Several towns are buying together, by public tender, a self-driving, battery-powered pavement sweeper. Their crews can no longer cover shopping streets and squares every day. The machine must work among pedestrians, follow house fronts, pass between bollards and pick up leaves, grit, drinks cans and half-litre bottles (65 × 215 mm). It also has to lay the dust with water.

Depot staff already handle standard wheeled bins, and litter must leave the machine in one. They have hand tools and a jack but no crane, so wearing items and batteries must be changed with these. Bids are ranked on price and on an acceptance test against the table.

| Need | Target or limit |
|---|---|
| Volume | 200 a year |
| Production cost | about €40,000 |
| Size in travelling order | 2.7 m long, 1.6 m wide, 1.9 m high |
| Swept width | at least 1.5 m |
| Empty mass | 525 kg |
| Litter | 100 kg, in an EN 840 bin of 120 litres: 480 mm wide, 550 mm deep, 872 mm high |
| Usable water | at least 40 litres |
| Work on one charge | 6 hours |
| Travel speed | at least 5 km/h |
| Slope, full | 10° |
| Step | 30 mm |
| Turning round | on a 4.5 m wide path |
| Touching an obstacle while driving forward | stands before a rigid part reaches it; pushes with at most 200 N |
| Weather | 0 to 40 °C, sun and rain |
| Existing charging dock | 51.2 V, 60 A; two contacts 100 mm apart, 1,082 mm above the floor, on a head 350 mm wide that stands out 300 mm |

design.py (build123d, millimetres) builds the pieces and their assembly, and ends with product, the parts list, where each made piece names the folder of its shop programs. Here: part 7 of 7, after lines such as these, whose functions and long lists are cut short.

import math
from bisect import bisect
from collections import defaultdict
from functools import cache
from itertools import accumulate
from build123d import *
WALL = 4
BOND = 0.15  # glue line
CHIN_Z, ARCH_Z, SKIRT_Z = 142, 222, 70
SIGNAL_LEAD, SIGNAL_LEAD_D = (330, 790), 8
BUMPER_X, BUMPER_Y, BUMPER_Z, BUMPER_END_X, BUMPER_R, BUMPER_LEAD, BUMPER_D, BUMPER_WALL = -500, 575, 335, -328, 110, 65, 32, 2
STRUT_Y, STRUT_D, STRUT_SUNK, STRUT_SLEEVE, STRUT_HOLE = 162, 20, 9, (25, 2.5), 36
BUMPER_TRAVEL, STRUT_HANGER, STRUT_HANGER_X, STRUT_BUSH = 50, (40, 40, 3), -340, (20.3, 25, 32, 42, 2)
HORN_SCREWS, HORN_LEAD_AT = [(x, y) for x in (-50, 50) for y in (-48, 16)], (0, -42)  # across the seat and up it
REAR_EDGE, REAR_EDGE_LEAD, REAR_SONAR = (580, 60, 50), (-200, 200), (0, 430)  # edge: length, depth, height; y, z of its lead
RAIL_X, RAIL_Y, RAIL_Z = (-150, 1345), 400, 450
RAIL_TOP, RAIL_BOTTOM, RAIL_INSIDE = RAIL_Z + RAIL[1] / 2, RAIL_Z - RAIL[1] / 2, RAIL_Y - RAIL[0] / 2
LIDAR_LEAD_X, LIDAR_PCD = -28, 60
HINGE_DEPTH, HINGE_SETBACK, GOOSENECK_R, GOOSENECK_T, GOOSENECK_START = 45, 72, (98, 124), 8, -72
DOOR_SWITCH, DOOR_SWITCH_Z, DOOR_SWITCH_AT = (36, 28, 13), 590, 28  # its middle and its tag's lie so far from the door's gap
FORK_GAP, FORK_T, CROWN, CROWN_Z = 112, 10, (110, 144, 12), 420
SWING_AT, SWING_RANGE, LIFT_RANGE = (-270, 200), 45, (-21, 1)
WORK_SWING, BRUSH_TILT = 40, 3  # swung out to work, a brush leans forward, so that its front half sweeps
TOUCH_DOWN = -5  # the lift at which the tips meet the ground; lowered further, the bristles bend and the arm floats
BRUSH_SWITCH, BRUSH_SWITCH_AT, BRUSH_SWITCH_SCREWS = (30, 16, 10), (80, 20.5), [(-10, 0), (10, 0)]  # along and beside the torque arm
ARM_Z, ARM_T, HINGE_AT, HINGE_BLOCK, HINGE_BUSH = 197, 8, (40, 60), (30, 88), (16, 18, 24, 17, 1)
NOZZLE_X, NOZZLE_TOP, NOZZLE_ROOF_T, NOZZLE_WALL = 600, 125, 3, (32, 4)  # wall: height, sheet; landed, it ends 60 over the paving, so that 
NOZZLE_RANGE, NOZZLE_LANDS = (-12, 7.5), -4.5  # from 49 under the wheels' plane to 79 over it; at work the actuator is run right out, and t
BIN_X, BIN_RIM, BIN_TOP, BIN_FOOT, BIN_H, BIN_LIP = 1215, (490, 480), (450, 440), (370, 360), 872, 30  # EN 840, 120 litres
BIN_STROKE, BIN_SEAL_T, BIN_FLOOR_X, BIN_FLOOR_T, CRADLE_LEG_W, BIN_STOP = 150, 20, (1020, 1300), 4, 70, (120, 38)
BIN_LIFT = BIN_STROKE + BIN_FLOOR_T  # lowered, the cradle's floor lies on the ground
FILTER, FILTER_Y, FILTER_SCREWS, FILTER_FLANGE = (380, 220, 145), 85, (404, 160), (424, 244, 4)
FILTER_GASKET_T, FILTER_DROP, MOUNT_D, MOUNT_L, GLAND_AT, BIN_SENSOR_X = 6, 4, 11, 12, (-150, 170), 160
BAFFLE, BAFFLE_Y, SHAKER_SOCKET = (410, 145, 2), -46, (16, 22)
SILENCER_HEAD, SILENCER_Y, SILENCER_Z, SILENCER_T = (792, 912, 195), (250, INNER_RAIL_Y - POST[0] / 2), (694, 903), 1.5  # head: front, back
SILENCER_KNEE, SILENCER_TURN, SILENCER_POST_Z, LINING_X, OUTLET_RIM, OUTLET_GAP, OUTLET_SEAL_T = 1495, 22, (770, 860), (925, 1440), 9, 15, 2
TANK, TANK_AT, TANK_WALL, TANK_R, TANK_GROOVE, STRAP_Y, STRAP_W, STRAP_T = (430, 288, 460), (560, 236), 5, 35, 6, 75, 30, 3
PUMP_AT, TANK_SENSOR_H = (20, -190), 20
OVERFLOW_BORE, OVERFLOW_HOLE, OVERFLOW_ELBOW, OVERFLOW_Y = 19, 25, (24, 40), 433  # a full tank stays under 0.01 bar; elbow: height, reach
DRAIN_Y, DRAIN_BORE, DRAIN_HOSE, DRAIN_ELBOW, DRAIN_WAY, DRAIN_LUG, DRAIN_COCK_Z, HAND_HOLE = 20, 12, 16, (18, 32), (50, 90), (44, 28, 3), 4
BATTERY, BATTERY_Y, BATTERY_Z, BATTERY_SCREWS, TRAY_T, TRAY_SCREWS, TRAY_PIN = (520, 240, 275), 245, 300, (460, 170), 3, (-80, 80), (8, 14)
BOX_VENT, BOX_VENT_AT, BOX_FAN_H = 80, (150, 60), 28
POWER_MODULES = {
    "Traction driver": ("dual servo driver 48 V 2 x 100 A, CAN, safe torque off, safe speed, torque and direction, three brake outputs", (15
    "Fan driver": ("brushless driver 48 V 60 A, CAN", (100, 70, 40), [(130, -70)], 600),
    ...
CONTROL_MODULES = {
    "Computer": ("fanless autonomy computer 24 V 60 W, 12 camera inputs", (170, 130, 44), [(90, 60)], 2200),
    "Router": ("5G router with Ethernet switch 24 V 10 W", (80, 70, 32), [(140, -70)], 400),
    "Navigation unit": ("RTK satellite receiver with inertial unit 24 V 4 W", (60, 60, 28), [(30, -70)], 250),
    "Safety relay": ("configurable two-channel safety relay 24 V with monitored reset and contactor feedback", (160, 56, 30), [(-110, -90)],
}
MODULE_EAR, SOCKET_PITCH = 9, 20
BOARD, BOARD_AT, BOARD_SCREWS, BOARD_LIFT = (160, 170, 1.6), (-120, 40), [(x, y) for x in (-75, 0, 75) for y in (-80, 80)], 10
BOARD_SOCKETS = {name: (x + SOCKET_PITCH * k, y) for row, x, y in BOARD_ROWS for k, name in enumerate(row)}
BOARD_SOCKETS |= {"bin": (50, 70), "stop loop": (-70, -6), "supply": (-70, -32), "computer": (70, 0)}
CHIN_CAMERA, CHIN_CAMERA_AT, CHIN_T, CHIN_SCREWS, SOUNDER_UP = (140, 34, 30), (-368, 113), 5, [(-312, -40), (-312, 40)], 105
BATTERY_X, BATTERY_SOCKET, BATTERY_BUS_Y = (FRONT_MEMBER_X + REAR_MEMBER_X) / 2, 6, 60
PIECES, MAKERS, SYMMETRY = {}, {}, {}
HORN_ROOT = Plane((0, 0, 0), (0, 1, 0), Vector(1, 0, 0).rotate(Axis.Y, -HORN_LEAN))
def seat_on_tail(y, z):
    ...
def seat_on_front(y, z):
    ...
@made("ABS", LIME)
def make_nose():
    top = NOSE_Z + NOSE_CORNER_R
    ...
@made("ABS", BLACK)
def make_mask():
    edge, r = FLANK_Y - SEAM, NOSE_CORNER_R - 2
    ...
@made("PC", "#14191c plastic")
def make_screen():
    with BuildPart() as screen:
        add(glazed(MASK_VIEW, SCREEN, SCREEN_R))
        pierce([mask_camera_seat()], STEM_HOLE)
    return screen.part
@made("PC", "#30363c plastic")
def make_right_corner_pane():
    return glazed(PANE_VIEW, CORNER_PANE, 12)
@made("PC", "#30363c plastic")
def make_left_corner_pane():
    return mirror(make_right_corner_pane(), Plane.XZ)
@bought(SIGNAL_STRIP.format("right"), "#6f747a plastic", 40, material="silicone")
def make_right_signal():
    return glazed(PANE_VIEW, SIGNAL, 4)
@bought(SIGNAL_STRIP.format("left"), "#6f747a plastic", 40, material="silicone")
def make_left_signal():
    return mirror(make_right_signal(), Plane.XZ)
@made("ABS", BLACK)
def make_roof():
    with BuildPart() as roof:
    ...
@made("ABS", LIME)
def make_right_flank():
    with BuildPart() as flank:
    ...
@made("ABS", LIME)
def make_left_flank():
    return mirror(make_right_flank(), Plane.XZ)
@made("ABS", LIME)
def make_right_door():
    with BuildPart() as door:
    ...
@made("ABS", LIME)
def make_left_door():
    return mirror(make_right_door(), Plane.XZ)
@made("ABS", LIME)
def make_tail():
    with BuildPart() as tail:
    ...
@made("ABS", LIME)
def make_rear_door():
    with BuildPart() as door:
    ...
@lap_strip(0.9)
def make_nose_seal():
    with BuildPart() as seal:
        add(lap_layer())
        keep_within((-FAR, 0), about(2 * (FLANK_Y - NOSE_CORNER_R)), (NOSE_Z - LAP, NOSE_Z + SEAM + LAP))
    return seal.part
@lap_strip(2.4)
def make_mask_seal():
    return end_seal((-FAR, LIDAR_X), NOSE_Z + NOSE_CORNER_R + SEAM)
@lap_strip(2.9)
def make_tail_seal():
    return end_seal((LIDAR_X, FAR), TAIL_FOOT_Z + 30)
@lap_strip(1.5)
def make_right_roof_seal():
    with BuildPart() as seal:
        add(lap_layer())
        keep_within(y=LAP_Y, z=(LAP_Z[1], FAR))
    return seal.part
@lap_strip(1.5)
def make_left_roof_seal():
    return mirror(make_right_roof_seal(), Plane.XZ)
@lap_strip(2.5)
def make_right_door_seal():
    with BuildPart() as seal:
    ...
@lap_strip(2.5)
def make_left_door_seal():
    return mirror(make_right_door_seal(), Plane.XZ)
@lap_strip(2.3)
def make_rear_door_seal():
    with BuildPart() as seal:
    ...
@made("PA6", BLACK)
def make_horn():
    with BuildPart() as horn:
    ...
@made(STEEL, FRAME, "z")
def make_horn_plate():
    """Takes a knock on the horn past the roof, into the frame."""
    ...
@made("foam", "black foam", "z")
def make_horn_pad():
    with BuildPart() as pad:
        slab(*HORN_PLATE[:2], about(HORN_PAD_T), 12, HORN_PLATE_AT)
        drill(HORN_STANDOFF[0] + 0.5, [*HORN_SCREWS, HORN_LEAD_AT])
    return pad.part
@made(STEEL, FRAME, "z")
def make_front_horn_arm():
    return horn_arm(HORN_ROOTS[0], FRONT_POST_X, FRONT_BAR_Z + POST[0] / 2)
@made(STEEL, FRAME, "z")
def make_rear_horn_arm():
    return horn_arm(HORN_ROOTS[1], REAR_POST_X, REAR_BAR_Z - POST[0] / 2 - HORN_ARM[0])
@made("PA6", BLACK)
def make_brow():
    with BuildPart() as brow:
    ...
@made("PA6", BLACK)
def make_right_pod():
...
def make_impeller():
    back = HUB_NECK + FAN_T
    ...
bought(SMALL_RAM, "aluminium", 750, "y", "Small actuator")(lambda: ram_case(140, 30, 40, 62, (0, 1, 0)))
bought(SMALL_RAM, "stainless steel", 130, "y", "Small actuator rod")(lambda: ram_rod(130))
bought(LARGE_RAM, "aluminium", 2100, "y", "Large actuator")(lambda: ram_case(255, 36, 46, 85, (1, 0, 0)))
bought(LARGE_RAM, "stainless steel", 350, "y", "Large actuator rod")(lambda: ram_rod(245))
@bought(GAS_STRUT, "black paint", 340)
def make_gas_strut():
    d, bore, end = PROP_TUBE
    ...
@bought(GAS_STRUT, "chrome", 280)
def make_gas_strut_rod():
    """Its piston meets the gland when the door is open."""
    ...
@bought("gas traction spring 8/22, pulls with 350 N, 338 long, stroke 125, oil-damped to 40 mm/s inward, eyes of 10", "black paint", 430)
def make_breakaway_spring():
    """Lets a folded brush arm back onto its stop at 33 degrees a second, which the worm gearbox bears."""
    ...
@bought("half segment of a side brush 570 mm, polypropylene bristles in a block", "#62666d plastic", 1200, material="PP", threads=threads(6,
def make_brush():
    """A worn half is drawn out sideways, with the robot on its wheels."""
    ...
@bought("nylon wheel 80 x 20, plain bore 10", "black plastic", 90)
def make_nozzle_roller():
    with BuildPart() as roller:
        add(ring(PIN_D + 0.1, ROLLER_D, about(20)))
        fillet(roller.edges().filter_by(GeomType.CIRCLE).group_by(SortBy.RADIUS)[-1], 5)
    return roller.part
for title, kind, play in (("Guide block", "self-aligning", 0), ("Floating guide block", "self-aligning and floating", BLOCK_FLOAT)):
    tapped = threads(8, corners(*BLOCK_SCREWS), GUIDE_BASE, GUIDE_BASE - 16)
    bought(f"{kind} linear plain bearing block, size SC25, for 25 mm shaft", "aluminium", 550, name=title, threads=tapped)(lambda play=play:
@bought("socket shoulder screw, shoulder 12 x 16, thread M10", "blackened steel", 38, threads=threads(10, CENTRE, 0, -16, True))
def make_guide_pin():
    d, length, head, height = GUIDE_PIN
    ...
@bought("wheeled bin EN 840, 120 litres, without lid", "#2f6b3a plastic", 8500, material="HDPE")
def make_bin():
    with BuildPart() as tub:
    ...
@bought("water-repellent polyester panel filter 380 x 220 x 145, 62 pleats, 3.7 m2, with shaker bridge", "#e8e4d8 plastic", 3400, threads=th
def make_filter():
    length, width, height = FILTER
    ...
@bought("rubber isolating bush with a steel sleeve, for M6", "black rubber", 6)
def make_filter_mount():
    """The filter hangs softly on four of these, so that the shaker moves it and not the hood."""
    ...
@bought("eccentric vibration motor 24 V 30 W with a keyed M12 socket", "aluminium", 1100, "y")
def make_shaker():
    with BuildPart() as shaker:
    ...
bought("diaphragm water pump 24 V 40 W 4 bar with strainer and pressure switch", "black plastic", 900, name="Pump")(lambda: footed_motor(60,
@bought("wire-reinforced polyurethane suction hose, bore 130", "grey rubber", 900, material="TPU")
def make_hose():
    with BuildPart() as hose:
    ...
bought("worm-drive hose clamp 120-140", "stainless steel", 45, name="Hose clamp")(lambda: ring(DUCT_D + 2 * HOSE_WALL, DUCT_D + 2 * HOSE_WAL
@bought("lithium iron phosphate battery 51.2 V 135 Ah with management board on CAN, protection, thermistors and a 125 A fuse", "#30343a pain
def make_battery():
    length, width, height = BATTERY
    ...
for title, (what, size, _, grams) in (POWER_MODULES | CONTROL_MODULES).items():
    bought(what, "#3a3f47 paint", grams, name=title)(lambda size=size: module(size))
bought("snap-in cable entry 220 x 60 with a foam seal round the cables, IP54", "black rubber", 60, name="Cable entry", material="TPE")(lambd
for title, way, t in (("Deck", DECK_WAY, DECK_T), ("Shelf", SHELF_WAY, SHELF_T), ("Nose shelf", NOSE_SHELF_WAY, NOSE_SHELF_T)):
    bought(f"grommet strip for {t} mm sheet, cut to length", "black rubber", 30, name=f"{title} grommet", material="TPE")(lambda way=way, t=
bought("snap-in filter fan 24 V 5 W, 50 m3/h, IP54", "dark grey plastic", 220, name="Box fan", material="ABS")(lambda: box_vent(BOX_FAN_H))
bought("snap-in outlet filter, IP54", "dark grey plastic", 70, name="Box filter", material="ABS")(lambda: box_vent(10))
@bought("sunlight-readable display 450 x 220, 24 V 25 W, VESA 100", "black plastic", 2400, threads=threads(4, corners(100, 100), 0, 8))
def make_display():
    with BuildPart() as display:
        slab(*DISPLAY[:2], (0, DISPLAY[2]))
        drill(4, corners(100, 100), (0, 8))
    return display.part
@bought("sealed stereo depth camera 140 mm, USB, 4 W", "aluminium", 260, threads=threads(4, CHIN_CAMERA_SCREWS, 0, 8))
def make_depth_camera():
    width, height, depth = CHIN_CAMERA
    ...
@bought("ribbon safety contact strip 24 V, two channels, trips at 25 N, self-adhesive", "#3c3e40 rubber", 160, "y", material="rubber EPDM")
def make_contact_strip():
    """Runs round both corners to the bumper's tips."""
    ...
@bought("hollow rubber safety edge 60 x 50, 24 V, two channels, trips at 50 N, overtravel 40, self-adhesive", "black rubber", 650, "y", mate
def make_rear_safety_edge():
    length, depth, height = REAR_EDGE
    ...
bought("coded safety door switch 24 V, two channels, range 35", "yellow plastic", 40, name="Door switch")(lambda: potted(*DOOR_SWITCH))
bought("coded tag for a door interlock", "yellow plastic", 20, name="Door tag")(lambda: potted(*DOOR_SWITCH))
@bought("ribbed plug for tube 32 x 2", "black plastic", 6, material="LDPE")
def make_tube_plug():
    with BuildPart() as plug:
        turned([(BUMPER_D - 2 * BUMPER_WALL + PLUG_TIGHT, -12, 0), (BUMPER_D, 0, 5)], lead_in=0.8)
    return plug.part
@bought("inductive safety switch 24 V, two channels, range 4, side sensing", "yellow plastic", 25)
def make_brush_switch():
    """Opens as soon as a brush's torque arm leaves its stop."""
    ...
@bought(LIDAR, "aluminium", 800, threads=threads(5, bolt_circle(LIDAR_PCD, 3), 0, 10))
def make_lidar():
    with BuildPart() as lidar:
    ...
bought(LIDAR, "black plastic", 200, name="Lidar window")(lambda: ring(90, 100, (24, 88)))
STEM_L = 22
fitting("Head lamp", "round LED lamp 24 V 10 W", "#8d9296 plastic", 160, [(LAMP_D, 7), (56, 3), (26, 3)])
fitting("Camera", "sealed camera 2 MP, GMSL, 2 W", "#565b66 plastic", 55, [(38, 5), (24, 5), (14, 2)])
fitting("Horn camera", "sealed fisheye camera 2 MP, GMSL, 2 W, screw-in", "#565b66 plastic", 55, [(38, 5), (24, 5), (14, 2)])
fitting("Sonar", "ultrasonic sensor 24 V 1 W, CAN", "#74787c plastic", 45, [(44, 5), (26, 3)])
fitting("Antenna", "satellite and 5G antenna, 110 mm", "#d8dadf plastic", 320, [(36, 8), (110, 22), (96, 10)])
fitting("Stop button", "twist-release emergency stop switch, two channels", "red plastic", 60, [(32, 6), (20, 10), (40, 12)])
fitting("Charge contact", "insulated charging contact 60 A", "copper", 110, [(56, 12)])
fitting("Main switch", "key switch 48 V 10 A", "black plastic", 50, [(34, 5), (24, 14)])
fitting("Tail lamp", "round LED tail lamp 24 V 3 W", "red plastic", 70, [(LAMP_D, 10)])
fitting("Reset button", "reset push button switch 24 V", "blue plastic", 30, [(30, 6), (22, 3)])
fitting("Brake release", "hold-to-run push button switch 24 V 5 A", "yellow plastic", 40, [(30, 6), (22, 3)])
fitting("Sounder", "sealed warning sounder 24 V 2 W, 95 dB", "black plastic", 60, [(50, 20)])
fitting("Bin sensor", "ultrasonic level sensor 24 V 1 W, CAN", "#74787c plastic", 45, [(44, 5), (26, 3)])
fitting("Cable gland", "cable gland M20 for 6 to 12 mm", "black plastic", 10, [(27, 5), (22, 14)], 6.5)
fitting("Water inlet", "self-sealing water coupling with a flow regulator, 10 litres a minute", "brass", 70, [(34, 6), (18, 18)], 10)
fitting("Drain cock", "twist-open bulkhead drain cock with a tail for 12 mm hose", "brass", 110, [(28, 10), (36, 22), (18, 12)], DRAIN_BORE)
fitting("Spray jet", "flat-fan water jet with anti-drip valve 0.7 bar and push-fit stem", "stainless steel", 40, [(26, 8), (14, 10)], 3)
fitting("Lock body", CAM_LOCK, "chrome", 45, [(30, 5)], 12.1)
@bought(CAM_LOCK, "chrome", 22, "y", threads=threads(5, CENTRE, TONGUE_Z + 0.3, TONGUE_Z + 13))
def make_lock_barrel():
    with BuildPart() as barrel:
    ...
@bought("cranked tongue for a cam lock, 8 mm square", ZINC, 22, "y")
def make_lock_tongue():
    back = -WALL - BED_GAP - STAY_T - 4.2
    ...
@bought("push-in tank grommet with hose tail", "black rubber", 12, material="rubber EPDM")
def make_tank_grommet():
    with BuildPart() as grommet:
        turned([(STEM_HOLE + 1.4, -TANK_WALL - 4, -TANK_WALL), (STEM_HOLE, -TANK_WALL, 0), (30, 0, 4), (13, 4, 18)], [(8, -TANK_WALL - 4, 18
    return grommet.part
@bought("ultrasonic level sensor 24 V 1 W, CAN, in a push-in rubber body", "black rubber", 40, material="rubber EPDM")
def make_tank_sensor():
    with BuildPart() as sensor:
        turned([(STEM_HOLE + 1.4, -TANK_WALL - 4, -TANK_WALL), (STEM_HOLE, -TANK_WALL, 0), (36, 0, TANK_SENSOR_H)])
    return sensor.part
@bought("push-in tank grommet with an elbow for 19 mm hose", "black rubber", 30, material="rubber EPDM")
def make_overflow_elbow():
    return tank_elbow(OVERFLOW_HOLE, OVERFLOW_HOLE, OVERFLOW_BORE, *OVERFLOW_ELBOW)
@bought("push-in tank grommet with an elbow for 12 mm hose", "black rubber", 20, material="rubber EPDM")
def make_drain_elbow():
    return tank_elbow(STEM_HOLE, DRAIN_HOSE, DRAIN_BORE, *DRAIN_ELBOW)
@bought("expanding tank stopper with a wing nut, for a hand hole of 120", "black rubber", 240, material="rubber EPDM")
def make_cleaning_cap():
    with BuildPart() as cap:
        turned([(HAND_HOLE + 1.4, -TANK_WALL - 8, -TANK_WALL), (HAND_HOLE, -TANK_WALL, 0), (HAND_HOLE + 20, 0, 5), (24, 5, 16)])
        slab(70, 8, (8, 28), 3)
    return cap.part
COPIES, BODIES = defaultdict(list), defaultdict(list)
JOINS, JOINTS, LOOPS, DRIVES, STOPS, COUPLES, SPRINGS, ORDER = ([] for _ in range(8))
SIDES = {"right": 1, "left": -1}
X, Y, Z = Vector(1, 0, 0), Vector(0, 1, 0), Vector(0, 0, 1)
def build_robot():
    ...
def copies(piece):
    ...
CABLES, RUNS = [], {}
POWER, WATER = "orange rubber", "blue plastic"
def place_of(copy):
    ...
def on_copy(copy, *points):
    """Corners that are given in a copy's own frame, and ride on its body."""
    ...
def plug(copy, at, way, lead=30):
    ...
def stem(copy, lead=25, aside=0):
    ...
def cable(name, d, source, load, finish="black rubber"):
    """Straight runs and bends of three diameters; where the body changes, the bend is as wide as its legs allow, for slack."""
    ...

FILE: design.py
def lay_cables():
    free = {}
    for name, (_, (length, width, height), places, _) in (POWER_MODULES | CONTROL_MODULES).items():
        grid = GridLocations(SOCKET_PITCH, SOCKET_PITCH, round(0.75 * length / SOCKET_PITCH), max(2, round(0.5 * width / SOCKET_PITCH)))
        free |= {f"{name}-{k + 1}": [spot.position + height * Z for spot in grid] for k in range(len(places))}
    free["Safety relay-1"] += [spot.position + CONTROL_MODULES["Safety relay"][1][2] * Z for count in (3, 2) for spot in GridLocations(2 * SOCKET_PITCH, 1, count, 1)]

    def socket(name, d, number=0):
        if name in BOARD_SOCKETS:
            return plug("Sweeping controller-1", (*BOARD_SOCKETS[name], BOARD[2]), Z, 47.4)
        copy = name if name in free else f"{name}-1"
        at = free[copy].pop(number)
        level = place_of(copy).position.Z + at.Z
        return plug(copy, at, Z, math.ceil((level + 3.2 * d + 1) / 10) * 10 - level)

    def lead(source, load, d, end, finish="black rubber"):
        cable(load, d, socket(source, d), end, finish)

    def link(source, load, d, finish="black rubber"):
        lead(source, f"{source} to {load}", d, socket(load, d), finish)

    def battery_plug(k, y, length):
        return plug(f"Battery-{k}", (-BATTERY[0] / 2 - BATTERY_SOCKET, y, BATTERY[2] - 30), -X, length)

    for source, first, load, second in (("Main fuse", 2, "Contactor-1", 0), ("Contactor-1", 3, "Contactor-2", 5), ("Contactor-2", 3, "Fuse block", 3)):
        cable(f"{source} to {load}", 13, socket(source, 13, first), socket(load, 13, second), POWER)
    for k in (1, 2):
        lead("Main fuse", f"Battery-{k}", 9, battery_plug(k, 0, 54), POWER)
    for source, load, d in (("Contactor-1", "Contactor-2", 6), ("Contactor-2", "stop loop", 6), ("Converter", "Computer", 6), ("Converter", "supply", 6)):
        lead(source, f"24 V to {load}", d, socket(load, d))
    for k, source in enumerate(("Charge diode", "Main fuse"), 1):
        lead(source, f"Charge contact-{k}", 7, stem(f"Charge contact-{k}", 35), POWER)
        lead("Traction driver", f"Traction motor-{k}", 9, plug(f"Traction motor-{k}", (-74, 305, -70), -X, 36), POWER)
        lead("Traction driver", f"Traction motor-{k} encoder and brake", 6, plug(f"Traction motor-{k}", (-74, 305, -50), -X, 26))
        lead("Safety relay", f"Stop button-{k}", 5, stem(f"Stop button-{k}", 18))
        link("Safety relay", f"Contactor-{k}", 4)
    for source, load, d in (("Main fuse", "Converter", 6), ("Charge diode", "Main fuse", 7)):
        link(source, load, d, POWER)
    for driver, d, following in (("Brush driver", 6, "drivers"), ("Steering driver", 6, "Brush driver"), ("Traction driver", 9, "Steering driver"), ("Fan driver", 8, "Traction driver")):
        link("Fuse block", driver, d, POWER)
        link(following, driver, 4)
    for source, load in (("Safety relay", "Traction driver"), ("Converter", "Safety relay"), ("Computer", "computer"), ("Computer", "Router"), ("Computer", "Navigation unit")):
        link(source, load, 4)
    lead("Fan driver", "Battery-2 bus", 4, battery_plug(2, -BATTERY_BUS_Y, 24))
    cable("Battery-1 bus", 4, battery_plug(2, BATTERY_BUS_Y, 24), battery_plug(1, -BATTERY_BUS_Y, 24))
    lead("Converter", "Main switch-1", 5, stem("Main switch-1"))
    lead("Safety relay", "Reset button-1", 4, stem("Reset button-1"))
    lead("Traction driver", "Brake release-1", 4, stem("Brake release-1"))
    for k in (1, 2, 3):
        lead("Safety relay", f"Door switch-{k}", 4, plug(f"Door switch-{k}", (0, 0, DOOR_SWITCH[2]), Z, 20))
    under_strut = on_copy("Contact strip-1", *[(x, -STRUT_Y, z) for x, z in ((-15, -9), (-15, -22), (6, -22), (24, -15), (72, -15), (92, -15))])
    slack = [("chassis", Vector(STRUT_HANGER_X - 45, -STRUT_Y + y, BUMPER_Z + z)) for y, z in ((25, -95), (70, -95), (70, 115))]
    lead("Safety relay", "Contact strip-1", 3, under_strut + slack)
    lead("Fan driver", "Fan motor-1", 9, plug("Fan motor-1", (0, 0, 155), Z, 35), POWER)
    lead("Steering driver", "Steering motor-1", 8, plug("Steering motor-1", (48, 0, 182), X, 32), POWER)
    lead("Steering driver", "Steering encoder-1", 4, plug("Steering encoder-1", (0, 0, 26), Z, 26))
    lead("nozzle", "Small actuator-1", 6, on_copy("Small actuator-1", (58, 0, 37), (118, 0, 37)) + [("chassis", Vector(500, -70, 490))])
    lead("bin", "Large actuator-1", 6, plug("Large actuator-1", (67, 0, 37), X, 63))
    lead("pump", "Pump-1", 5, plug("Pump-1", (80, 0, 32), X))
    # 600 mm of the shaker's lead lie in a loop on the filter, which needs 350 to drop clear of the hood and show its plug
    end, (gland_x, _), bight = SHAKER_END.offset(SHAKER_SOCKET[1]).origin, GLAND_AT, FILTER[0] / 2
    service_loop = on_copy("Shaker-1", end, *[(x, y, end.Z) for x, y in ((bight, 0), (bight, FILTER_Y), (gland_x, FILTER_Y))])
    lead("shaker", "Shaker-1", 6, service_loop + on_copy("Cable gland-1", (0, 0, -40), (0, 0, 45)))
    for source, first, second in (("head lamps", "Head lamp-2", "Head lamp-1"), ("tail lamps", "Tail lamp-1", "Tail lamp-2"), ("tail sonars", "Sonar-1", "Sonar-2")):
        lead(source, first, 4, stem(first, 20, -5))
        cable(second, 4, stem(first, 40, 5), stem(second))
    lead("sounder", "Sounder-1", 4, stem("Sounder-1", 16) + [("chassis", Vector(CHIN_CAMERA_AT[0] + STEM_L + 16, 0, RAIL_BOTTOM + 20))])
    lead("fans", "Box fan-2", 3, plug("Box fan-2", (-20, BOX_VENT / 2 - 1, -4), -Z, 16))
    cable("Box fan-1", 3, *(plug(f"Box fan-{k}", (20, BOX_VENT / 2 - 1, -4), -Z, 16) for k in (2, 1)))
    lead("levels", "Tank sensor-1", 4, plug("Tank sensor-1", (-10, 0, TANK_SENSOR_H), Z, 18))
    cable("Bin sensor-1", 4, plug("Tank sensor-1", (10, 0, TANK_SENSOR_H), Z, 18), stem("Bin sensor-1", 16))

    lead("Computer", "Display-1", 6, plug("Display-1", (150, 0, 0), -Z))
    lead("Computer", "Depth camera-1", 5, plug("Depth camera-1", (0, 0, 0), -Z, 28) + [("chassis", Vector(CHIN_CAMERA_AT[0] + 18, 40, z)) for z in (CHIN_Z + 20, RAIL_Z)])
    for k, behind in enumerate((25, 20, 20, 20), 1):
        through_roof = on_copy(f"Lead grommet-{k - 1}", (0, 0, -WALL - 16), (0, 0, 30 - WALL)) if k > 1 else []
        lead("Computer", f"Camera-{k}", 3, stem(f"Camera-{k}", behind) + through_roof)
    for k in range(1, 5):
        lead("Computer", f"Horn camera-{k}", 3, stem(f"Horn camera-{k}", 14) + on_copy(f"Horn-{k}", *(HORN_ROOT.from_local_coords((*HORN_LEAD_AT, s)) for s in (25, -35))))
    lead("Navigation unit", "Antenna-1", 5, stem("Antenna-1"))
    lead("Router", "Lidar-1", 6, on_copy("Lidar-1", (0, 0, 0), (0, 0, -35), (LIDAR_LEAD_X, 0, -80), (LIDAR_LEAD_X, 0, -185)))

    cable("Tank grommet-1", 10, stem("Water inlet-1", 40), plug("Tank grommet-1", (0, 0, 18), Z, 50), WATER)
    spout = on_copy("Overflow elbow-1", *[(0, y, OVERFLOW_ELBOW[0]) for y in (OVERFLOW_ELBOW[1], OVERFLOW_Y - TANK_AT[1])])
    cable("overflow", OVERFLOW_HOLE, spout, [("chassis", Vector(spout[0][1].X, OVERFLOW_Y, RAIL_BOTTOM + 8))], WATER)
    cable("Tank grommet-2", 10, plug("Pump-1", (-20, 0, 64), Z, 48), plug("Tank grommet-2", (0, 0, 18), Z, 87), WATER)
    for k, (hand, side) in enumerate(SIDES.items(), 1):
        carrier, swing = f"{hand} brush carrier", f"{hand} brush swing"
        by_post = lambda body, x, y, z: (body, Vector(SWING_AT[0] + x, side * (SWING_AT[1] + y), z))
        mirrored = lambda body, plane, *points: [(body, Vector(p.X, side * p.Y, p.Z)) for p in map(plane.from_local_coords, points)]
        lead(f"{hand} swing", f"Swing motor-{k}", 6, plug(f"Swing motor-{k}", (150, 0, 66), Z, 65) + [by_post("chassis", 10, 0, 630)])
        over_deck = [by_post(swing, 86, 80, 387), by_post(swing, 86, 105, 387), by_post(swing, 10, 100, 410), by_post("chassis", -20, 72, 470), by_post("chassis", -20, 70, 600)]
        lead(f"{hand} lift", f"Small actuator-{k + 1}", 6, over_deck)
        # Lead and hose hang in a loop from the carrier to a tie close by the swing post, over the bumper's strut
        loop = [by_post(carrier, 300, 60, 330), by_post("chassis", 50, -20, 380), by_post("chassis", 50, -130, 380), by_post("chassis", 50, -130, 510)]
        on_arm = on_copy(f"Brush motor-{k}", *[(side * x, y, ARM_T + 4) for x, y in ((3, -24.6), (25, -175))])
        lead("Brush driver", f"Brush motor-{k}", 7, on_arm + loop, POWER)
        loop = [by_post(carrier, 280, 100, 300), by_post(carrier, 280, 60, 352), by_post("chassis", 65, -20, 398), by_post("chassis", 70, -130, 398), by_post("chassis", 70, -130, 510)]
        cable(f"Spray jet-{k}", 6, plug("Pump-1", (-20 - 20 * k, 0, 64), Z, 28), stem(f"Spray jet-{k}", 80) + loop, WATER)
        lead("Computer", f"Camera-{k + 4}", 3, stem(f"Camera-{k + 4}", 12) + on_copy(f"Lead grommet-{k + 3}", (0, 0, -WALL - 14), (0, 0, 30 - WALL)))
        lead(f"{hand} signal", f"{hand.capitalize()} signal-1", 3, mirrored("chassis", seat_on_front(*SIGNAL_LEAD), (0, 0, BOND), (0, 0, -30)))
        front, middle, back = (f"Sonar-{3 * k + n}" for n in range(3))
        hinge, bend = door_hinges("side")[1], sum(GOOSENECK_R) / 2
        over_gooseneck = mirrored(f"{hand} door", hinge, (bend, 10, 25), (*Vector(bend, 0, 25).rotate(Axis.Z, -GOOSENECK_START),), (0, 0, 25))
        lead(f"{hand} sonars", back, 4, stem(back, 20, 5) + over_gooseneck + mirrored("chassis", hinge, (0, 0, 110)))
        cable(middle, 4, stem(back, 32, -5), stem(middle, 32, -5))
        cable(front, 4, stem(middle, 20, 5), stem(front, 20))
    link("Computer", "Safety relay", 4)
    for k in (1, 2):
        lead("Safety relay", f"Brush switch-{k}", 4, plug(f"Brush switch-{k}", (0, BRUSH_SWITCH[1] / 2, 6), Y, 18))
    hinge, behind = door_hinges("rear")[0], lambda y, z, depth: ("rear door", seat_on_tail(y, z).offset(-depth).origin)

    def out_of_rear_door(y, lift):
        over = [(bend + 60, 10, lift), (bend, 10, lift), Vector(bend, 0, lift).rotate(Axis.Z, -GOOSENECK_START), (0, 0, lift)]
        return [behind(y, DOOR_SWITCH_Z, 45), *[("rear door", hinge.from_local_coords(p)) for p in over], ("chassis", hinge.from_local_coords((0, 0, 85 + lift)))]

    lead("Safety relay", "Rear safety edge-1", 4, [behind(*REAR_EDGE_LEAD, depth) for depth in (-BOND, 30)] + out_of_rear_door(REAR_EDGE_LEAD[0], 25))
    for k in (3, 4):
        lead("Safety relay", f"Stop button-{k}", 5, stem(f"Stop button-{k}", 18))
    cable("Sonar-9", 4, stem("Sonar-1", 30), stem("Sonar-9") + out_of_rear_door(REAR_EDGE_LEAD[0] + 20, 32))
    up_the_fork = on_copy("Front brake-1", (60, 40, 0), (60, 40, -24), (60, 185, -24), (60, 185, FORK_GAP / 2), (100, 185, FORK_GAP / 2))
    lead("Traction driver", "Front brake-1", 5, up_the_fork)
    cable("Drain cock-1", DRAIN_HOSE, plug("Drain elbow-1", (0, *DRAIN_ELBOW[::-1]), Y, 45), stem("Drain cock-1", 45), WATER)


if __name__ == "__main__":
    build_robot()
    lay_cables()
    assembly = Compound(
        children=[
            *copies("Side rail"),  # Side rail
            *copies("Deck member"),  # Deck member
            *copies("Front member"),  # Front member
            *copies("Rear member"),  # Rear member
            *copies("Deck"),  # Deck
            *copies("Steering stop"),  # Steering stop
            *copies("Drive plate"),  # Drive plate
            *copies("Low member"),  # Low member
            *copies("Drain lug"),  # Drain lug
            *copies("Tray pin"),  # Tray pin
            *copies("Post pad"),  # Post pad
            *copies("Nozzle hanger"),  # Nozzle hanger
            *copies("Nozzle anchor"),  # Nozzle anchor
            *copies("Bumper hanger"),  # Bumper hanger
            *copies("Rear bumper hanger"),  # Rear bumper hanger
            *copies("Bin anchor"),  # Bin anchor
            *copies("Rivet nut"),  # Rivet nut
            *copies("Strut bush"),  # Strut bush
            *copies("Wide strut bush"),  # Wide strut bush
            *copies("Deck grommet"),  # Deck grommet
            *copies("Half shaft"),  # Half shaft
            *copies("Inner ring 6207"),  # Inner ring 6207
            *copies("Outer ring 6207"),  # Outer ring 6207
            *copies("Bearing spacer"),  # Bearing spacer
            *copies("Axle housing"),  # Axle housing
            *copies("Axle nut"),  # Axle nut
            *copies("Axle key"),  # Axle key
            *copies("Traction motor"),  # Traction motor
            *copies("Traction output"),  # Traction output
            *copies("Cap screw M10x40"),  # Cap screw M10x40
            *copies("Rear rim"),  # Rear rim
            *copies("Rear tyre"),  # Rear tyre
            *copies("Bolt M12x20"),  # Bolt M12x20
            *copies("Steering head"),  # Steering head
            *copies("Cap screw M8x20"),  # Cap screw M8x20
            *copies("Inner ring 32008"),  # Inner ring 32008
            *copies("Outer ring 32008"),  # Outer ring 32008
            *copies("Lip seal"),  # Lip seal
            *copies("Fork crown"),  # Fork crown
            *copies("Braked fork leg"),  # Braked fork leg
            *copies("Fork leg"),  # Fork leg
            *copies("Steering gear"),  # Steering gear
            *copies("Steering spindle"),  # Steering spindle
            *copies("Cap screw M10x50"),  # Cap screw M10x50
            *copies("Support washer"),  # Support washer
            *copies("Lock nut"),  # Lock nut
            *copies("Encoder magnet"),  # Encoder magnet
            *copies("Head cap"),  # Head cap
            *copies("Cap screw M5x20"),  # Cap screw M5x20
            *copies("Steering encoder"),  # Steering encoder
            *copies("Cap screw M4x12"),  # Cap screw M4x12
            *copies("Steering motor"),  # Steering motor
            *copies("Steering shaft"),  # Steering shaft
            *copies("Steering pinion"),  # Steering pinion
            *copies("End washer M8"),  # End washer M8
            *copies("Cap screw M6x16"),  # Cap screw M6x16
            *copies("Gear guard"),  # Gear guard
            *copies("Cap screw M6x10"),  # Cap screw M6x10
            *copies("Front hub"),  # Front hub
            *copies("Front axle"),  # Front axle
            *copies("Inner ring 6204"),  # Inner ring 6204
            *copies("Outer ring 6204"),  # Outer ring 6204
            *copies("Axle spacer"),  # Axle spacer
            *copies("Front rim"),  # Front rim
            *copies("Front tyre"),  # Front tyre
            *copies("Brake drum"),  # Brake drum
            *copies("Button screw M8x16"),  # Button screw M8x16
            *copies("Front brake"),  # Front brake
            *copies("Bolt M12x30"),  # Bolt M12x30
            *copies("Yoke bar"),  # Yoke bar
            *copies("Nozzle link"),  # Nozzle link
            *copies("Link pin"),  # Link pin
            *copies("Small clip"),  # Small clip
            *copies("Float lug"),  # Float lug
            *copies("Nozzle roof"),  # Nozzle roof
            *copies("Nozzle back"),  # Nozzle back
            *copies("Nozzle cheek"),  # Nozzle cheek
            *copies("Nozzle wall"),  # Nozzle wall
            *copies("Left nozzle wall"),  # Left nozzle wall
            *copies("Nozzle hood"),  # Nozzle hood
            *copies("Nozzle spigot"),  # Nozzle spigot
            *copies("Roller arm"),  # Roller arm
            *copies("Nozzle upright"),  # Nozzle upright
            *copies("Rear skirt"),  # Rear skirt
            *copies("Rear strip"),  # Rear strip
            *copies("Cap screw M5x12"),  # Cap screw M5x12
            *copies("Tunnel skirt"),  # Tunnel skirt
            *copies("Tunnel strip"),  # Tunnel strip
            *copies("Side skirt"),  # Side skirt
            *copies("Side strip"),  # Side strip
            *copies("Nozzle roller"),  # Nozzle roller
            *copies("Clevis pin"),  # Clevis pin
            *copies("Small actuator"),  # Small actuator
            *copies("Small actuator rod"),  # Small actuator rod
            *copies("Swing housing"),  # Swing housing
            *copies("Swing bush"),  # Swing bush
            *copies("Cap screw M6x20"),  # Cap screw M6x20
            *copies("Cap screw M10x16"),  # Cap screw M10x16
            *copies("Brush switch"),  # Brush switch
            *copies("Cap screw M4x16"),  # Cap screw M4x16
            *copies("Swing motor"),  # Swing motor
            *copies("Swing output"),  # Swing output
            *copies("Torque arm"),  # Torque arm
            *copies("Button screw M6x16"),  # Button screw M6x16
            *copies("Eye stud"),  # Eye stud
            *copies("Knuckle plate"),  # Knuckle plate
            *copies("Swing post"),  # Swing post
            *copies("Knuckle cheek"),  # Knuckle cheek
            *copies("Knuckle mast"),  # Knuckle mast
            *copies("Actuator lug"),  # Actuator lug
            *copies("Post key"),  # Post key
            *copies("Hinge block"),  # Hinge block
            *copies("Brush link"),  # Brush link
            *copies("Hinge bush"),  # Hinge bush
            *copies("Arm pin"),  # Arm pin
            *copies("Large clip"),  # Large clip
            *copies("Brush arm"),  # Brush arm
            *copies("Inner arm cheek"),  # Inner arm cheek
            *copies("Outer arm cheek"),  # Outer arm cheek
            *copies("Spray jet"),  # Spray jet
            *copies("Panel nut"),  # Panel nut
            *copies("Brush motor"),  # Brush motor
            *copies("Brush shaft"),  # Brush shaft
            *copies("Button screw M8x20"),  # Button screw M8x20
            *copies("Brush dish"),  # Brush dish
            *copies("Brush"),  # Brush
            *copies("Button screw M6x12"),  # Button screw M6x12
            *copies("Tie link"),  # Tie link
            *copies("Short spring anchor"),  # Short spring anchor
            *copies("Relief spring"),  # Relief spring
            *copies("Breakaway spring"),  # Breakaway spring
            *copies("Pump"),  # Pump
            *copies("Post foot"),  # Post foot
            *copies("Front post"),  # Front post
            *copies("Mid post"),  # Mid post
            *copies("Rear post"),  # Rear post
            *copies("Cross bar"),  # Cross bar
            *copies("Mast bar"),  # Mast bar
            *copies("Top rail"),  # Top rail
            *copies("Shelf rail"),  # Shelf rail
            *copies("Nose rail"),  # Nose rail
            *copies("Brow rail"),  # Brow rail
            *copies("Hood rail"),  # Hood rail
            *copies("Tail rail"),  # Tail rail
            *copies("Bow leg"),  # Bow leg
            *copies("Bow slope"),  # Bow slope
            *copies("Tail post"),  # Tail post
            *copies("Tail leg"),  # Tail leg
            *copies("Lower side hinge arm"),  # Lower side hinge arm
            *copies("Upper side hinge arm"),  # Upper side hinge arm
            *copies("Gas strut lug"),  # Gas strut lug
            *copies("Lower rear hinge arm"),  # Lower rear hinge arm
            *copies("Upper rear hinge arm"),  # Upper rear hinge arm
            *copies("Bow top"),  # Bow top
            *copies("Lidar plate"),  # Lidar plate
            *copies("Front horn arm"),  # Front horn arm
            *copies("Horn plate"),  # Horn plate
            *copies("Rear horn arm"),  # Rear horn arm
            *copies("Cap screw M8x14"),  # Cap screw M8x14
            *copies("Shelf"),  # Shelf
            *copies("Shelf grommet"),  # Shelf grommet
            *copies("Nose shelf"),  # Nose shelf
            *copies("Nose shelf grommet"),  # Nose shelf grommet
            *copies("Riser"),  # Riser
            *copies("Riser flange"),  # Riser flange
            *copies("Riser wiper"),  # Riser wiper
            *copies("Tank"),  # Tank
            *copies("Tank grommet"),  # Tank grommet
            *copies("Tank sensor"),  # Tank sensor
            *copies("Overflow elbow"),  # Overflow elbow
            *copies("Drain elbow"),  # Drain elbow
            *copies("Tank strap"),  # Tank strap
            *copies("Cleaning cap"),  # Cleaning cap
            *copies("Drain cock"),  # Drain cock
            *copies("Silencer floor"),  # Silencer floor
            *copies("Silencer inner wall"),  # Silencer inner wall
            *copies("Silencer"),  # Silencer
            *copies("Silencer lining"),  # Silencer lining
            *copies("Silencer flange"),  # Silencer flange
            *copies("Silencer lid"),  # Silencer lid
            *copies("Fan outlet"),  # Fan outlet
            *copies("Outlet seal"),  # Outlet seal
            *copies("Cap screw M6x40"),  # Cap screw M6x40
            *copies("Carriage plate"),  # Carriage plate
            *copies("Cradle arm"),  # Cradle arm
            *copies("Cradle floor"),  # Cradle floor
            *copies("Guide block"),  # Guide block
            *copies("Guide rod"),  # Guide rod
            *copies("Floating guide block"),  # Floating guide block
            *copies("Cap screw M10x25"),  # Cap screw M10x25
            *copies("Guide pin"),  # Guide pin
            *copies("Large actuator"),  # Large actuator
            *copies("Large actuator rod"),  # Large actuator rod
            *copies("Box"),  # Box
            *copies("Power plate"),  # Power plate
            *copies("Traction driver"),  # Traction driver
            *copies("Cap screw M4x8"),  # Cap screw M4x8
            *copies("Fan driver"),  # Fan driver
            *copies("Steering driver"),  # Steering driver
            *copies("Brush driver"),  # Brush driver
            *copies("Converter"),  # Converter
            *copies("Main fuse"),  # Main fuse
            *copies("Contactor"),  # Contactor
            *copies("Fuse block"),  # Fuse block
            *copies("Charge diode"),  # Charge diode
            *copies("Pillar"),  # Pillar
            *copies("Cable entry"),  # Cable entry
            *copies("Box fan"),  # Box fan
            *copies("Box filter"),  # Box filter
            *copies("Box lid"),  # Box lid
            *copies("Lid gasket"),  # Lid gasket
            *copies("Cap screw M6x12"),  # Cap screw M6x12
            *copies("Control plate"),  # Control plate
            *copies("Computer"),  # Computer
            *copies("Router"),  # Router
            *copies("Navigation unit"),  # Navigation unit
            *copies("Safety relay"),  # Safety relay
            *copies("Board spacer"),  # Board spacer
            *copies("Sweeping controller"),  # Sweeping controller
            *copies("Cap screw M3x16"),  # Cap screw M3x16
            *copies("Display stand"),  # Display stand
            *copies("Display"),  # Display
            *copies("Fan motor plate"),  # Fan motor plate
            *copies("Level fan rib"),  # Level fan rib
            *copies("Upright fan rib"),  # Upright fan rib
            *copies("Fan motor"),  # Fan motor
            *copies("Fan rotor"),  # Fan rotor
            *copies("Impeller"),  # Impeller
            *copies("Fan inlet plate"),  # Fan inlet plate
            *copies("Fan scroll"),  # Fan scroll
            *copies("Fan tongue"),  # Fan tongue
            *copies("Fan spacer"),  # Fan spacer
            *copies("Cap screw M6x45"),  # Cap screw M6x45
            *copies("Hose"),  # Hose
            *copies("Hose clamp"),  # Hose clamp
            *copies("Hood"),  # Hood
            *copies("Deflector"),  # Deflector
            *copies("Hood partition"),  # Hood partition
            *copies("Hood stub"),  # Hood stub
            *copies("Hood plate"),  # Hood plate
            *copies("Baffle"),  # Baffle
            *copies("Bin stop"),  # Bin stop
            *copies("Cable gland"),  # Cable gland
            *copies("Bin sensor"),  # Bin sensor
            *copies("Bin seal"),  # Bin seal
            *copies("Filter gasket"),  # Filter gasket
            *copies("Filter"),  # Filter
            *copies("Shaker"),  # Shaker
            *copies("Filter mount"),  # Filter mount
            *copies("Leaf basket"),  # Leaf basket
            *copies("Basket rim"),  # Basket rim
            *copies("Cap screw M6x25"),  # Cap screw M6x25
            *copies("Fan gasket"),  # Fan gasket
            *copies("Chin bracket"),  # Chin bracket
            *copies("Depth camera"),  # Depth camera
            *copies("Cap screw M4x10"),  # Cap screw M4x10
            *copies("Sounder"),  # Sounder
            *copies("Nose"),  # Nose
            *copies("Nose seal"),  # Nose seal
            *copies("Head lamp"),  # Head lamp
            *copies("Adhesive"),  # Adhesive
            *copies("Door switch"),  # Door switch
            *copies("Nose stay"),  # Nose stay
            *copies("Cheek stay"),  # Cheek stay
            *copies("Washer screw M6x16"),  # Washer screw M6x16
            *copies("Bumper spring"),  # Bumper spring
            *copies("Clamp collar"),  # Clamp collar
            *copies("Bumper"),  # Bumper
            *copies("Bumper strut"),  # Bumper strut
            *copies("Bumper sleeve"),  # Bumper sleeve
            *copies("Bumper end"),  # Bumper end
            *copies("Tube plug"),  # Tube plug
            *copies("Contact strip"),  # Contact strip
            *copies("End washer M10"),  # End washer M10
            *copies("Mask"),  # Mask
            *copies("Mask seal"),  # Mask seal
            *copies("Screen"),  # Screen
            *copies("Right corner pane"),  # Right corner pane
            *copies("Left corner pane"),  # Left corner pane
            *copies("Right signal"),  # Right signal
            *copies("Left signal"),  # Left signal
            *copies("Camera"),  # Camera
            *copies("Lower mask stay"),  # Lower mask stay
            *copies("Upper mask stay"),  # Upper mask stay
            *copies("Tail"),  # Tail
            *copies("Tail seal"),  # Tail seal
            *copies("Rear door seal"),  # Rear door seal
            *copies("Dock bar"),  # Dock bar
            *copies("Rear door stop"),  # Rear door stop
            *copies("Stop button"),  # Stop button
            *copies("Switch nut"),  # Switch nut
            *copies("Reset button"),  # Reset button
            *copies("Brake release"),  # Brake release
            *copies("Charge contact"),  # Charge contact
            *copies("Main switch"),  # Main switch
            *copies("Water inlet"),  # Water inlet
            *copies("Tail lamp"),  # Tail lamp
            *copies("Sonar"),  # Sonar
            *copies("Upper tail stay"),  # Upper tail stay
            *copies("Lower tail stay"),  # Lower tail stay
            *copies("Horn pad"),  # Horn pad
            *copies("Roof"),  # Roof
            *copies("Right roof seal"),  # Right roof seal
            *copies("Left roof seal"),  # Left roof seal
            *copies("Lead grommet"),  # Lead grommet
            *copies("Brow"),  # Brow
            *copies("Antenna"),  # Antenna
            *copies("Horn"),  # Horn
            *copies("Spacer nut"),  # Spacer nut
            *copies("Horn camera"),  # Horn camera
            *copies("Lidar pedestal"),  # Lidar pedestal
            *copies("Lidar"),  # Lidar
            *copies("Lidar window"),  # Lidar window
            *copies("Cap screw M5x16"),  # Cap screw M5x16
            *copies("Right flank"),  # Right flank
            *copies("Right door seal"),  # Right door seal
            *copies("Right pod"),  # Right pod
            *copies("Pillar stay"),  # Pillar stay
            *copies("Arch stay"),  # Arch stay
            *copies("Upper flank stay"),  # Upper flank stay
            *copies("Lower flank stay"),  # Lower flank stay
            *copies("Left flank"),  # Left flank
            *copies("Left door seal"),  # Left door seal
            *copies("Left pod"),  # Left pod
            *copies("Battery tray"),  # Battery tray
            *copies("Battery"),  # Battery
            *copies("Bin"),  # Bin
            *copies("Right door"),  # Right door
            *copies("Door tag"),  # Door tag
            *copies("Lock body"),  # Lock body
            *copies("Lock barrel"),  # Lock barrel
            *copies("Lock tongue"),  # Lock tongue
            *copies("Cap screw M5x10"),  # Cap screw M5x10
            *copies("Thick adhesive"),  # Thick adhesive
            *copies("Lower side gooseneck"),  # Lower side gooseneck
            *copies("Door pad"),  # Door pad
            *copies("Upper side gooseneck"),  # Upper side gooseneck
            *copies("Lower door rail"),  # Lower door rail
            *copies("Upper door rail"),  # Upper door rail
            *copies("Rear door stile"),  # Rear door stile
            *copies("Front door stile"),  # Front door stile
            *copies("Bond tab"),  # Bond tab
            *copies("Thrust washer"),  # Thrust washer
            *copies("Gas strut"),  # Gas strut
            *copies("Gas strut rod"),  # Gas strut rod
            *copies("Door pin"),  # Door pin
            *copies("Left door"),  # Left door
            *copies("Rear door"),  # Rear door
            *copies("Rear safety edge"),  # Rear safety edge
            *copies("Lower rear gooseneck"),  # Lower rear gooseneck
            *copies("Upper rear gooseneck"),  # Upper rear gooseneck
            *copies("Cap screw M8x8"),  # Cap screw M8x8
            *copies("Door striker"),  # Door striker
            *copies("Rear striker"),  # Rear striker
        ]
    )

    def both(axis, value):
        return {f"{hand} brush {axis}": value for hand in SIDES}

    product = {
        "name": "Sidewalk sweeping robot",
        "yearly": 200,
        "pieces": PIECES,
        "bodies": dict(BODIES),

        "joins": JOINS,
        "joints": JOINTS,
        "loops": LOOPS,
        "couples": COUPLES,
        "stops": STOPS,
        "springs": SPRINGS,
        "drives": DRIVES,
        "rolls": {"along": [-1, 0, 0], "wheels": [["front wheel", "Front tyre-1"], ["right wheel", "Rear tyre-1"], ["left wheel", "Rear tyre-2"]]},
        "tools": [{"on": "Bin-1", "at": [BIN_X, 0, BIN_LIFT + BIN_H / 2], "payload_kg": 100}],
        # 51.2 V: two batteries, 2 x 100 A, each with its own 125 A fuse and 25 mm2, to the main fuse holder; their management boards are on
        #   the drivers' CAN. The charge contacts feed it with 60 A through the charge diode and the 80 A fuse, so that they are dead off the dock.
        # 51.2 V switched: 160 A fuse, two contactors in series and the fuse block, joined by 50 mm2 (135 A at rated load), and on to traction
        #   driver (100 A fuse; both wheel motors, 60 A peak each, their encoders and brakes on leads of their own), fan driver (60 A; fan motor,
        #   50 A peak), steering driver (30 A; steering motor, 25 A peak, and the absolute encoder) and brush driver (25 A; two motors, 10 A peak each).
        # 24 V, 30 A: 25 A fuse to the converter, which the key switch turns on; from its fused outputs to safety relay, computer and the
        #   sweeping controller with its 20 A blade fuse. The computer feeds router, navigation unit with antenna, display,
        #   depth camera and ten cameras; the router feeds the lidar; the safety relay's lead feeds the traction driver's logic and brake outputs,
        #   of which the third goes to the front brake (0.8 A).
        # 24 V standby, 5 A: the sweeping controller's logic, six fused switches (head lamps, tail lamps, two signals, sounder, the fans of both
        #   boxes), and CAN to the computer, the four drivers, three fused chains of sonars and one of the tank's and the bin's level sensors.
        # 24 V switched, 14 A: out of its stop loop plug, through both contactors' second poles and back, to five H-bridges and the bin's relays, with position
        #   inputs (two swing motors; brush, nozzle and bin actuators), pump and shaker.
        # Stop circuit: all four stop buttons, the bumper's contact strip, the rear safety edge, both brush switches and the three door switches go in two
        #   channels to the safety relay. It drops both contactors, watches their mirror contacts, and opens the traction driver's safe torque off; the
        #   brakes of all three wheels close. It stays off until the reset button is pressed. With only the strip, the edge or a brush switch open, a reset
        #   by the button or the computer allows creeping away from it and nothing else. While the drives are dead, the brake release opens the brakes,
        #   so that the robot can be pushed.
        # The bumper is the last guard: with anything within 1.5 m of lidar, depth camera or sonars, the traction driver's safe speed is 0.3 m/s,
        #   from which the robot stands in 28 mm of the bumper's 50 (50 ms, then 3.4 m/s2 on wet paving with a friction of 0.4). Where the inertial unit
        #   reads over 3 degrees it is 0.15 m/s: down a wet 12 degree ramp the stop then takes 33 mm, and standing needs a friction of 0.21.
        # Backward, the safe speed is 0.15 m/s (10 mm to stand, 28 on the ramp, of the edge's 40), and the safe torque 400 N of thrust beyond what the slope takes.
        # When the fan's current shows a choked basket or filter, the fan stops for the shaker to run, and what hung there drops into the bin.
        "cables": CABLES,
        "order": ORDER,
        "show": [
            {"move": {**both("swing", WORK_SWING), "nozzle lift": NOZZLE_LANDS, "fan": 720}, "seconds": 1},
            {"move": {**both("lift", TOUCH_DOWN), **both("spin", 180), "fan": 1440}, "seconds": 0.6},
            {"move": {"roll": 900, **both("spin", 1440), "fan": 5040}, "seconds": 2.2, "steady": True},
            {"move": {"steering": 45, **both("lift", 0), **both("spin", 1800), "nozzle lift": 6}, "seconds": 0.8},
            {"move": {"steering": -20, **both("swing", 0), "bin lift": 5 - BIN_STROKE, "left door lock": 90, "rear door lock": 90}, "seconds": 1},
            {"move": {"left door": 85, "rear door": 85, "steering": 0}, "seconds": 1},
        ],
        "carries": [{"on": ["Bin-1"], "newtons": 1000}, {"on": ["Shelf-1"], "newtons": 500}],
        "spec": {
            "grams": 525000,
            "volts": 51.2,
            "watts": 2000,  # mean, at work: fan 1360, electronics, lamps and brakes 240, brushes 200, traction 200
            "run_hours": 6,  # 90% of 13.8 kWh last 6.2
            "flows": [  # 0.24 cubic metres a second: 15 m/s in the nozzle's tunnel, 27 m/s in its spigot, 19 m/s in the riser, 3.9 m/min through the filter's cloth
                {"of": "air", "bar": 0.03, "in": [NOZZLE_X, 0, NOZZLE_TOP], "out": [SILENCER_KNEE, sum(SILENCER_Y) / 2, SILENCER_LEVEL], "bore": 8},
                {"of": "air", "bar": 0.03, "in": [NOZZLE_X, 0, NOZZLE_TOP], "out": [BIN_X, 0, BIN_LIFT + BIN_H / 2], "bore": 100},  # the litter's way
            ],
        },
    }
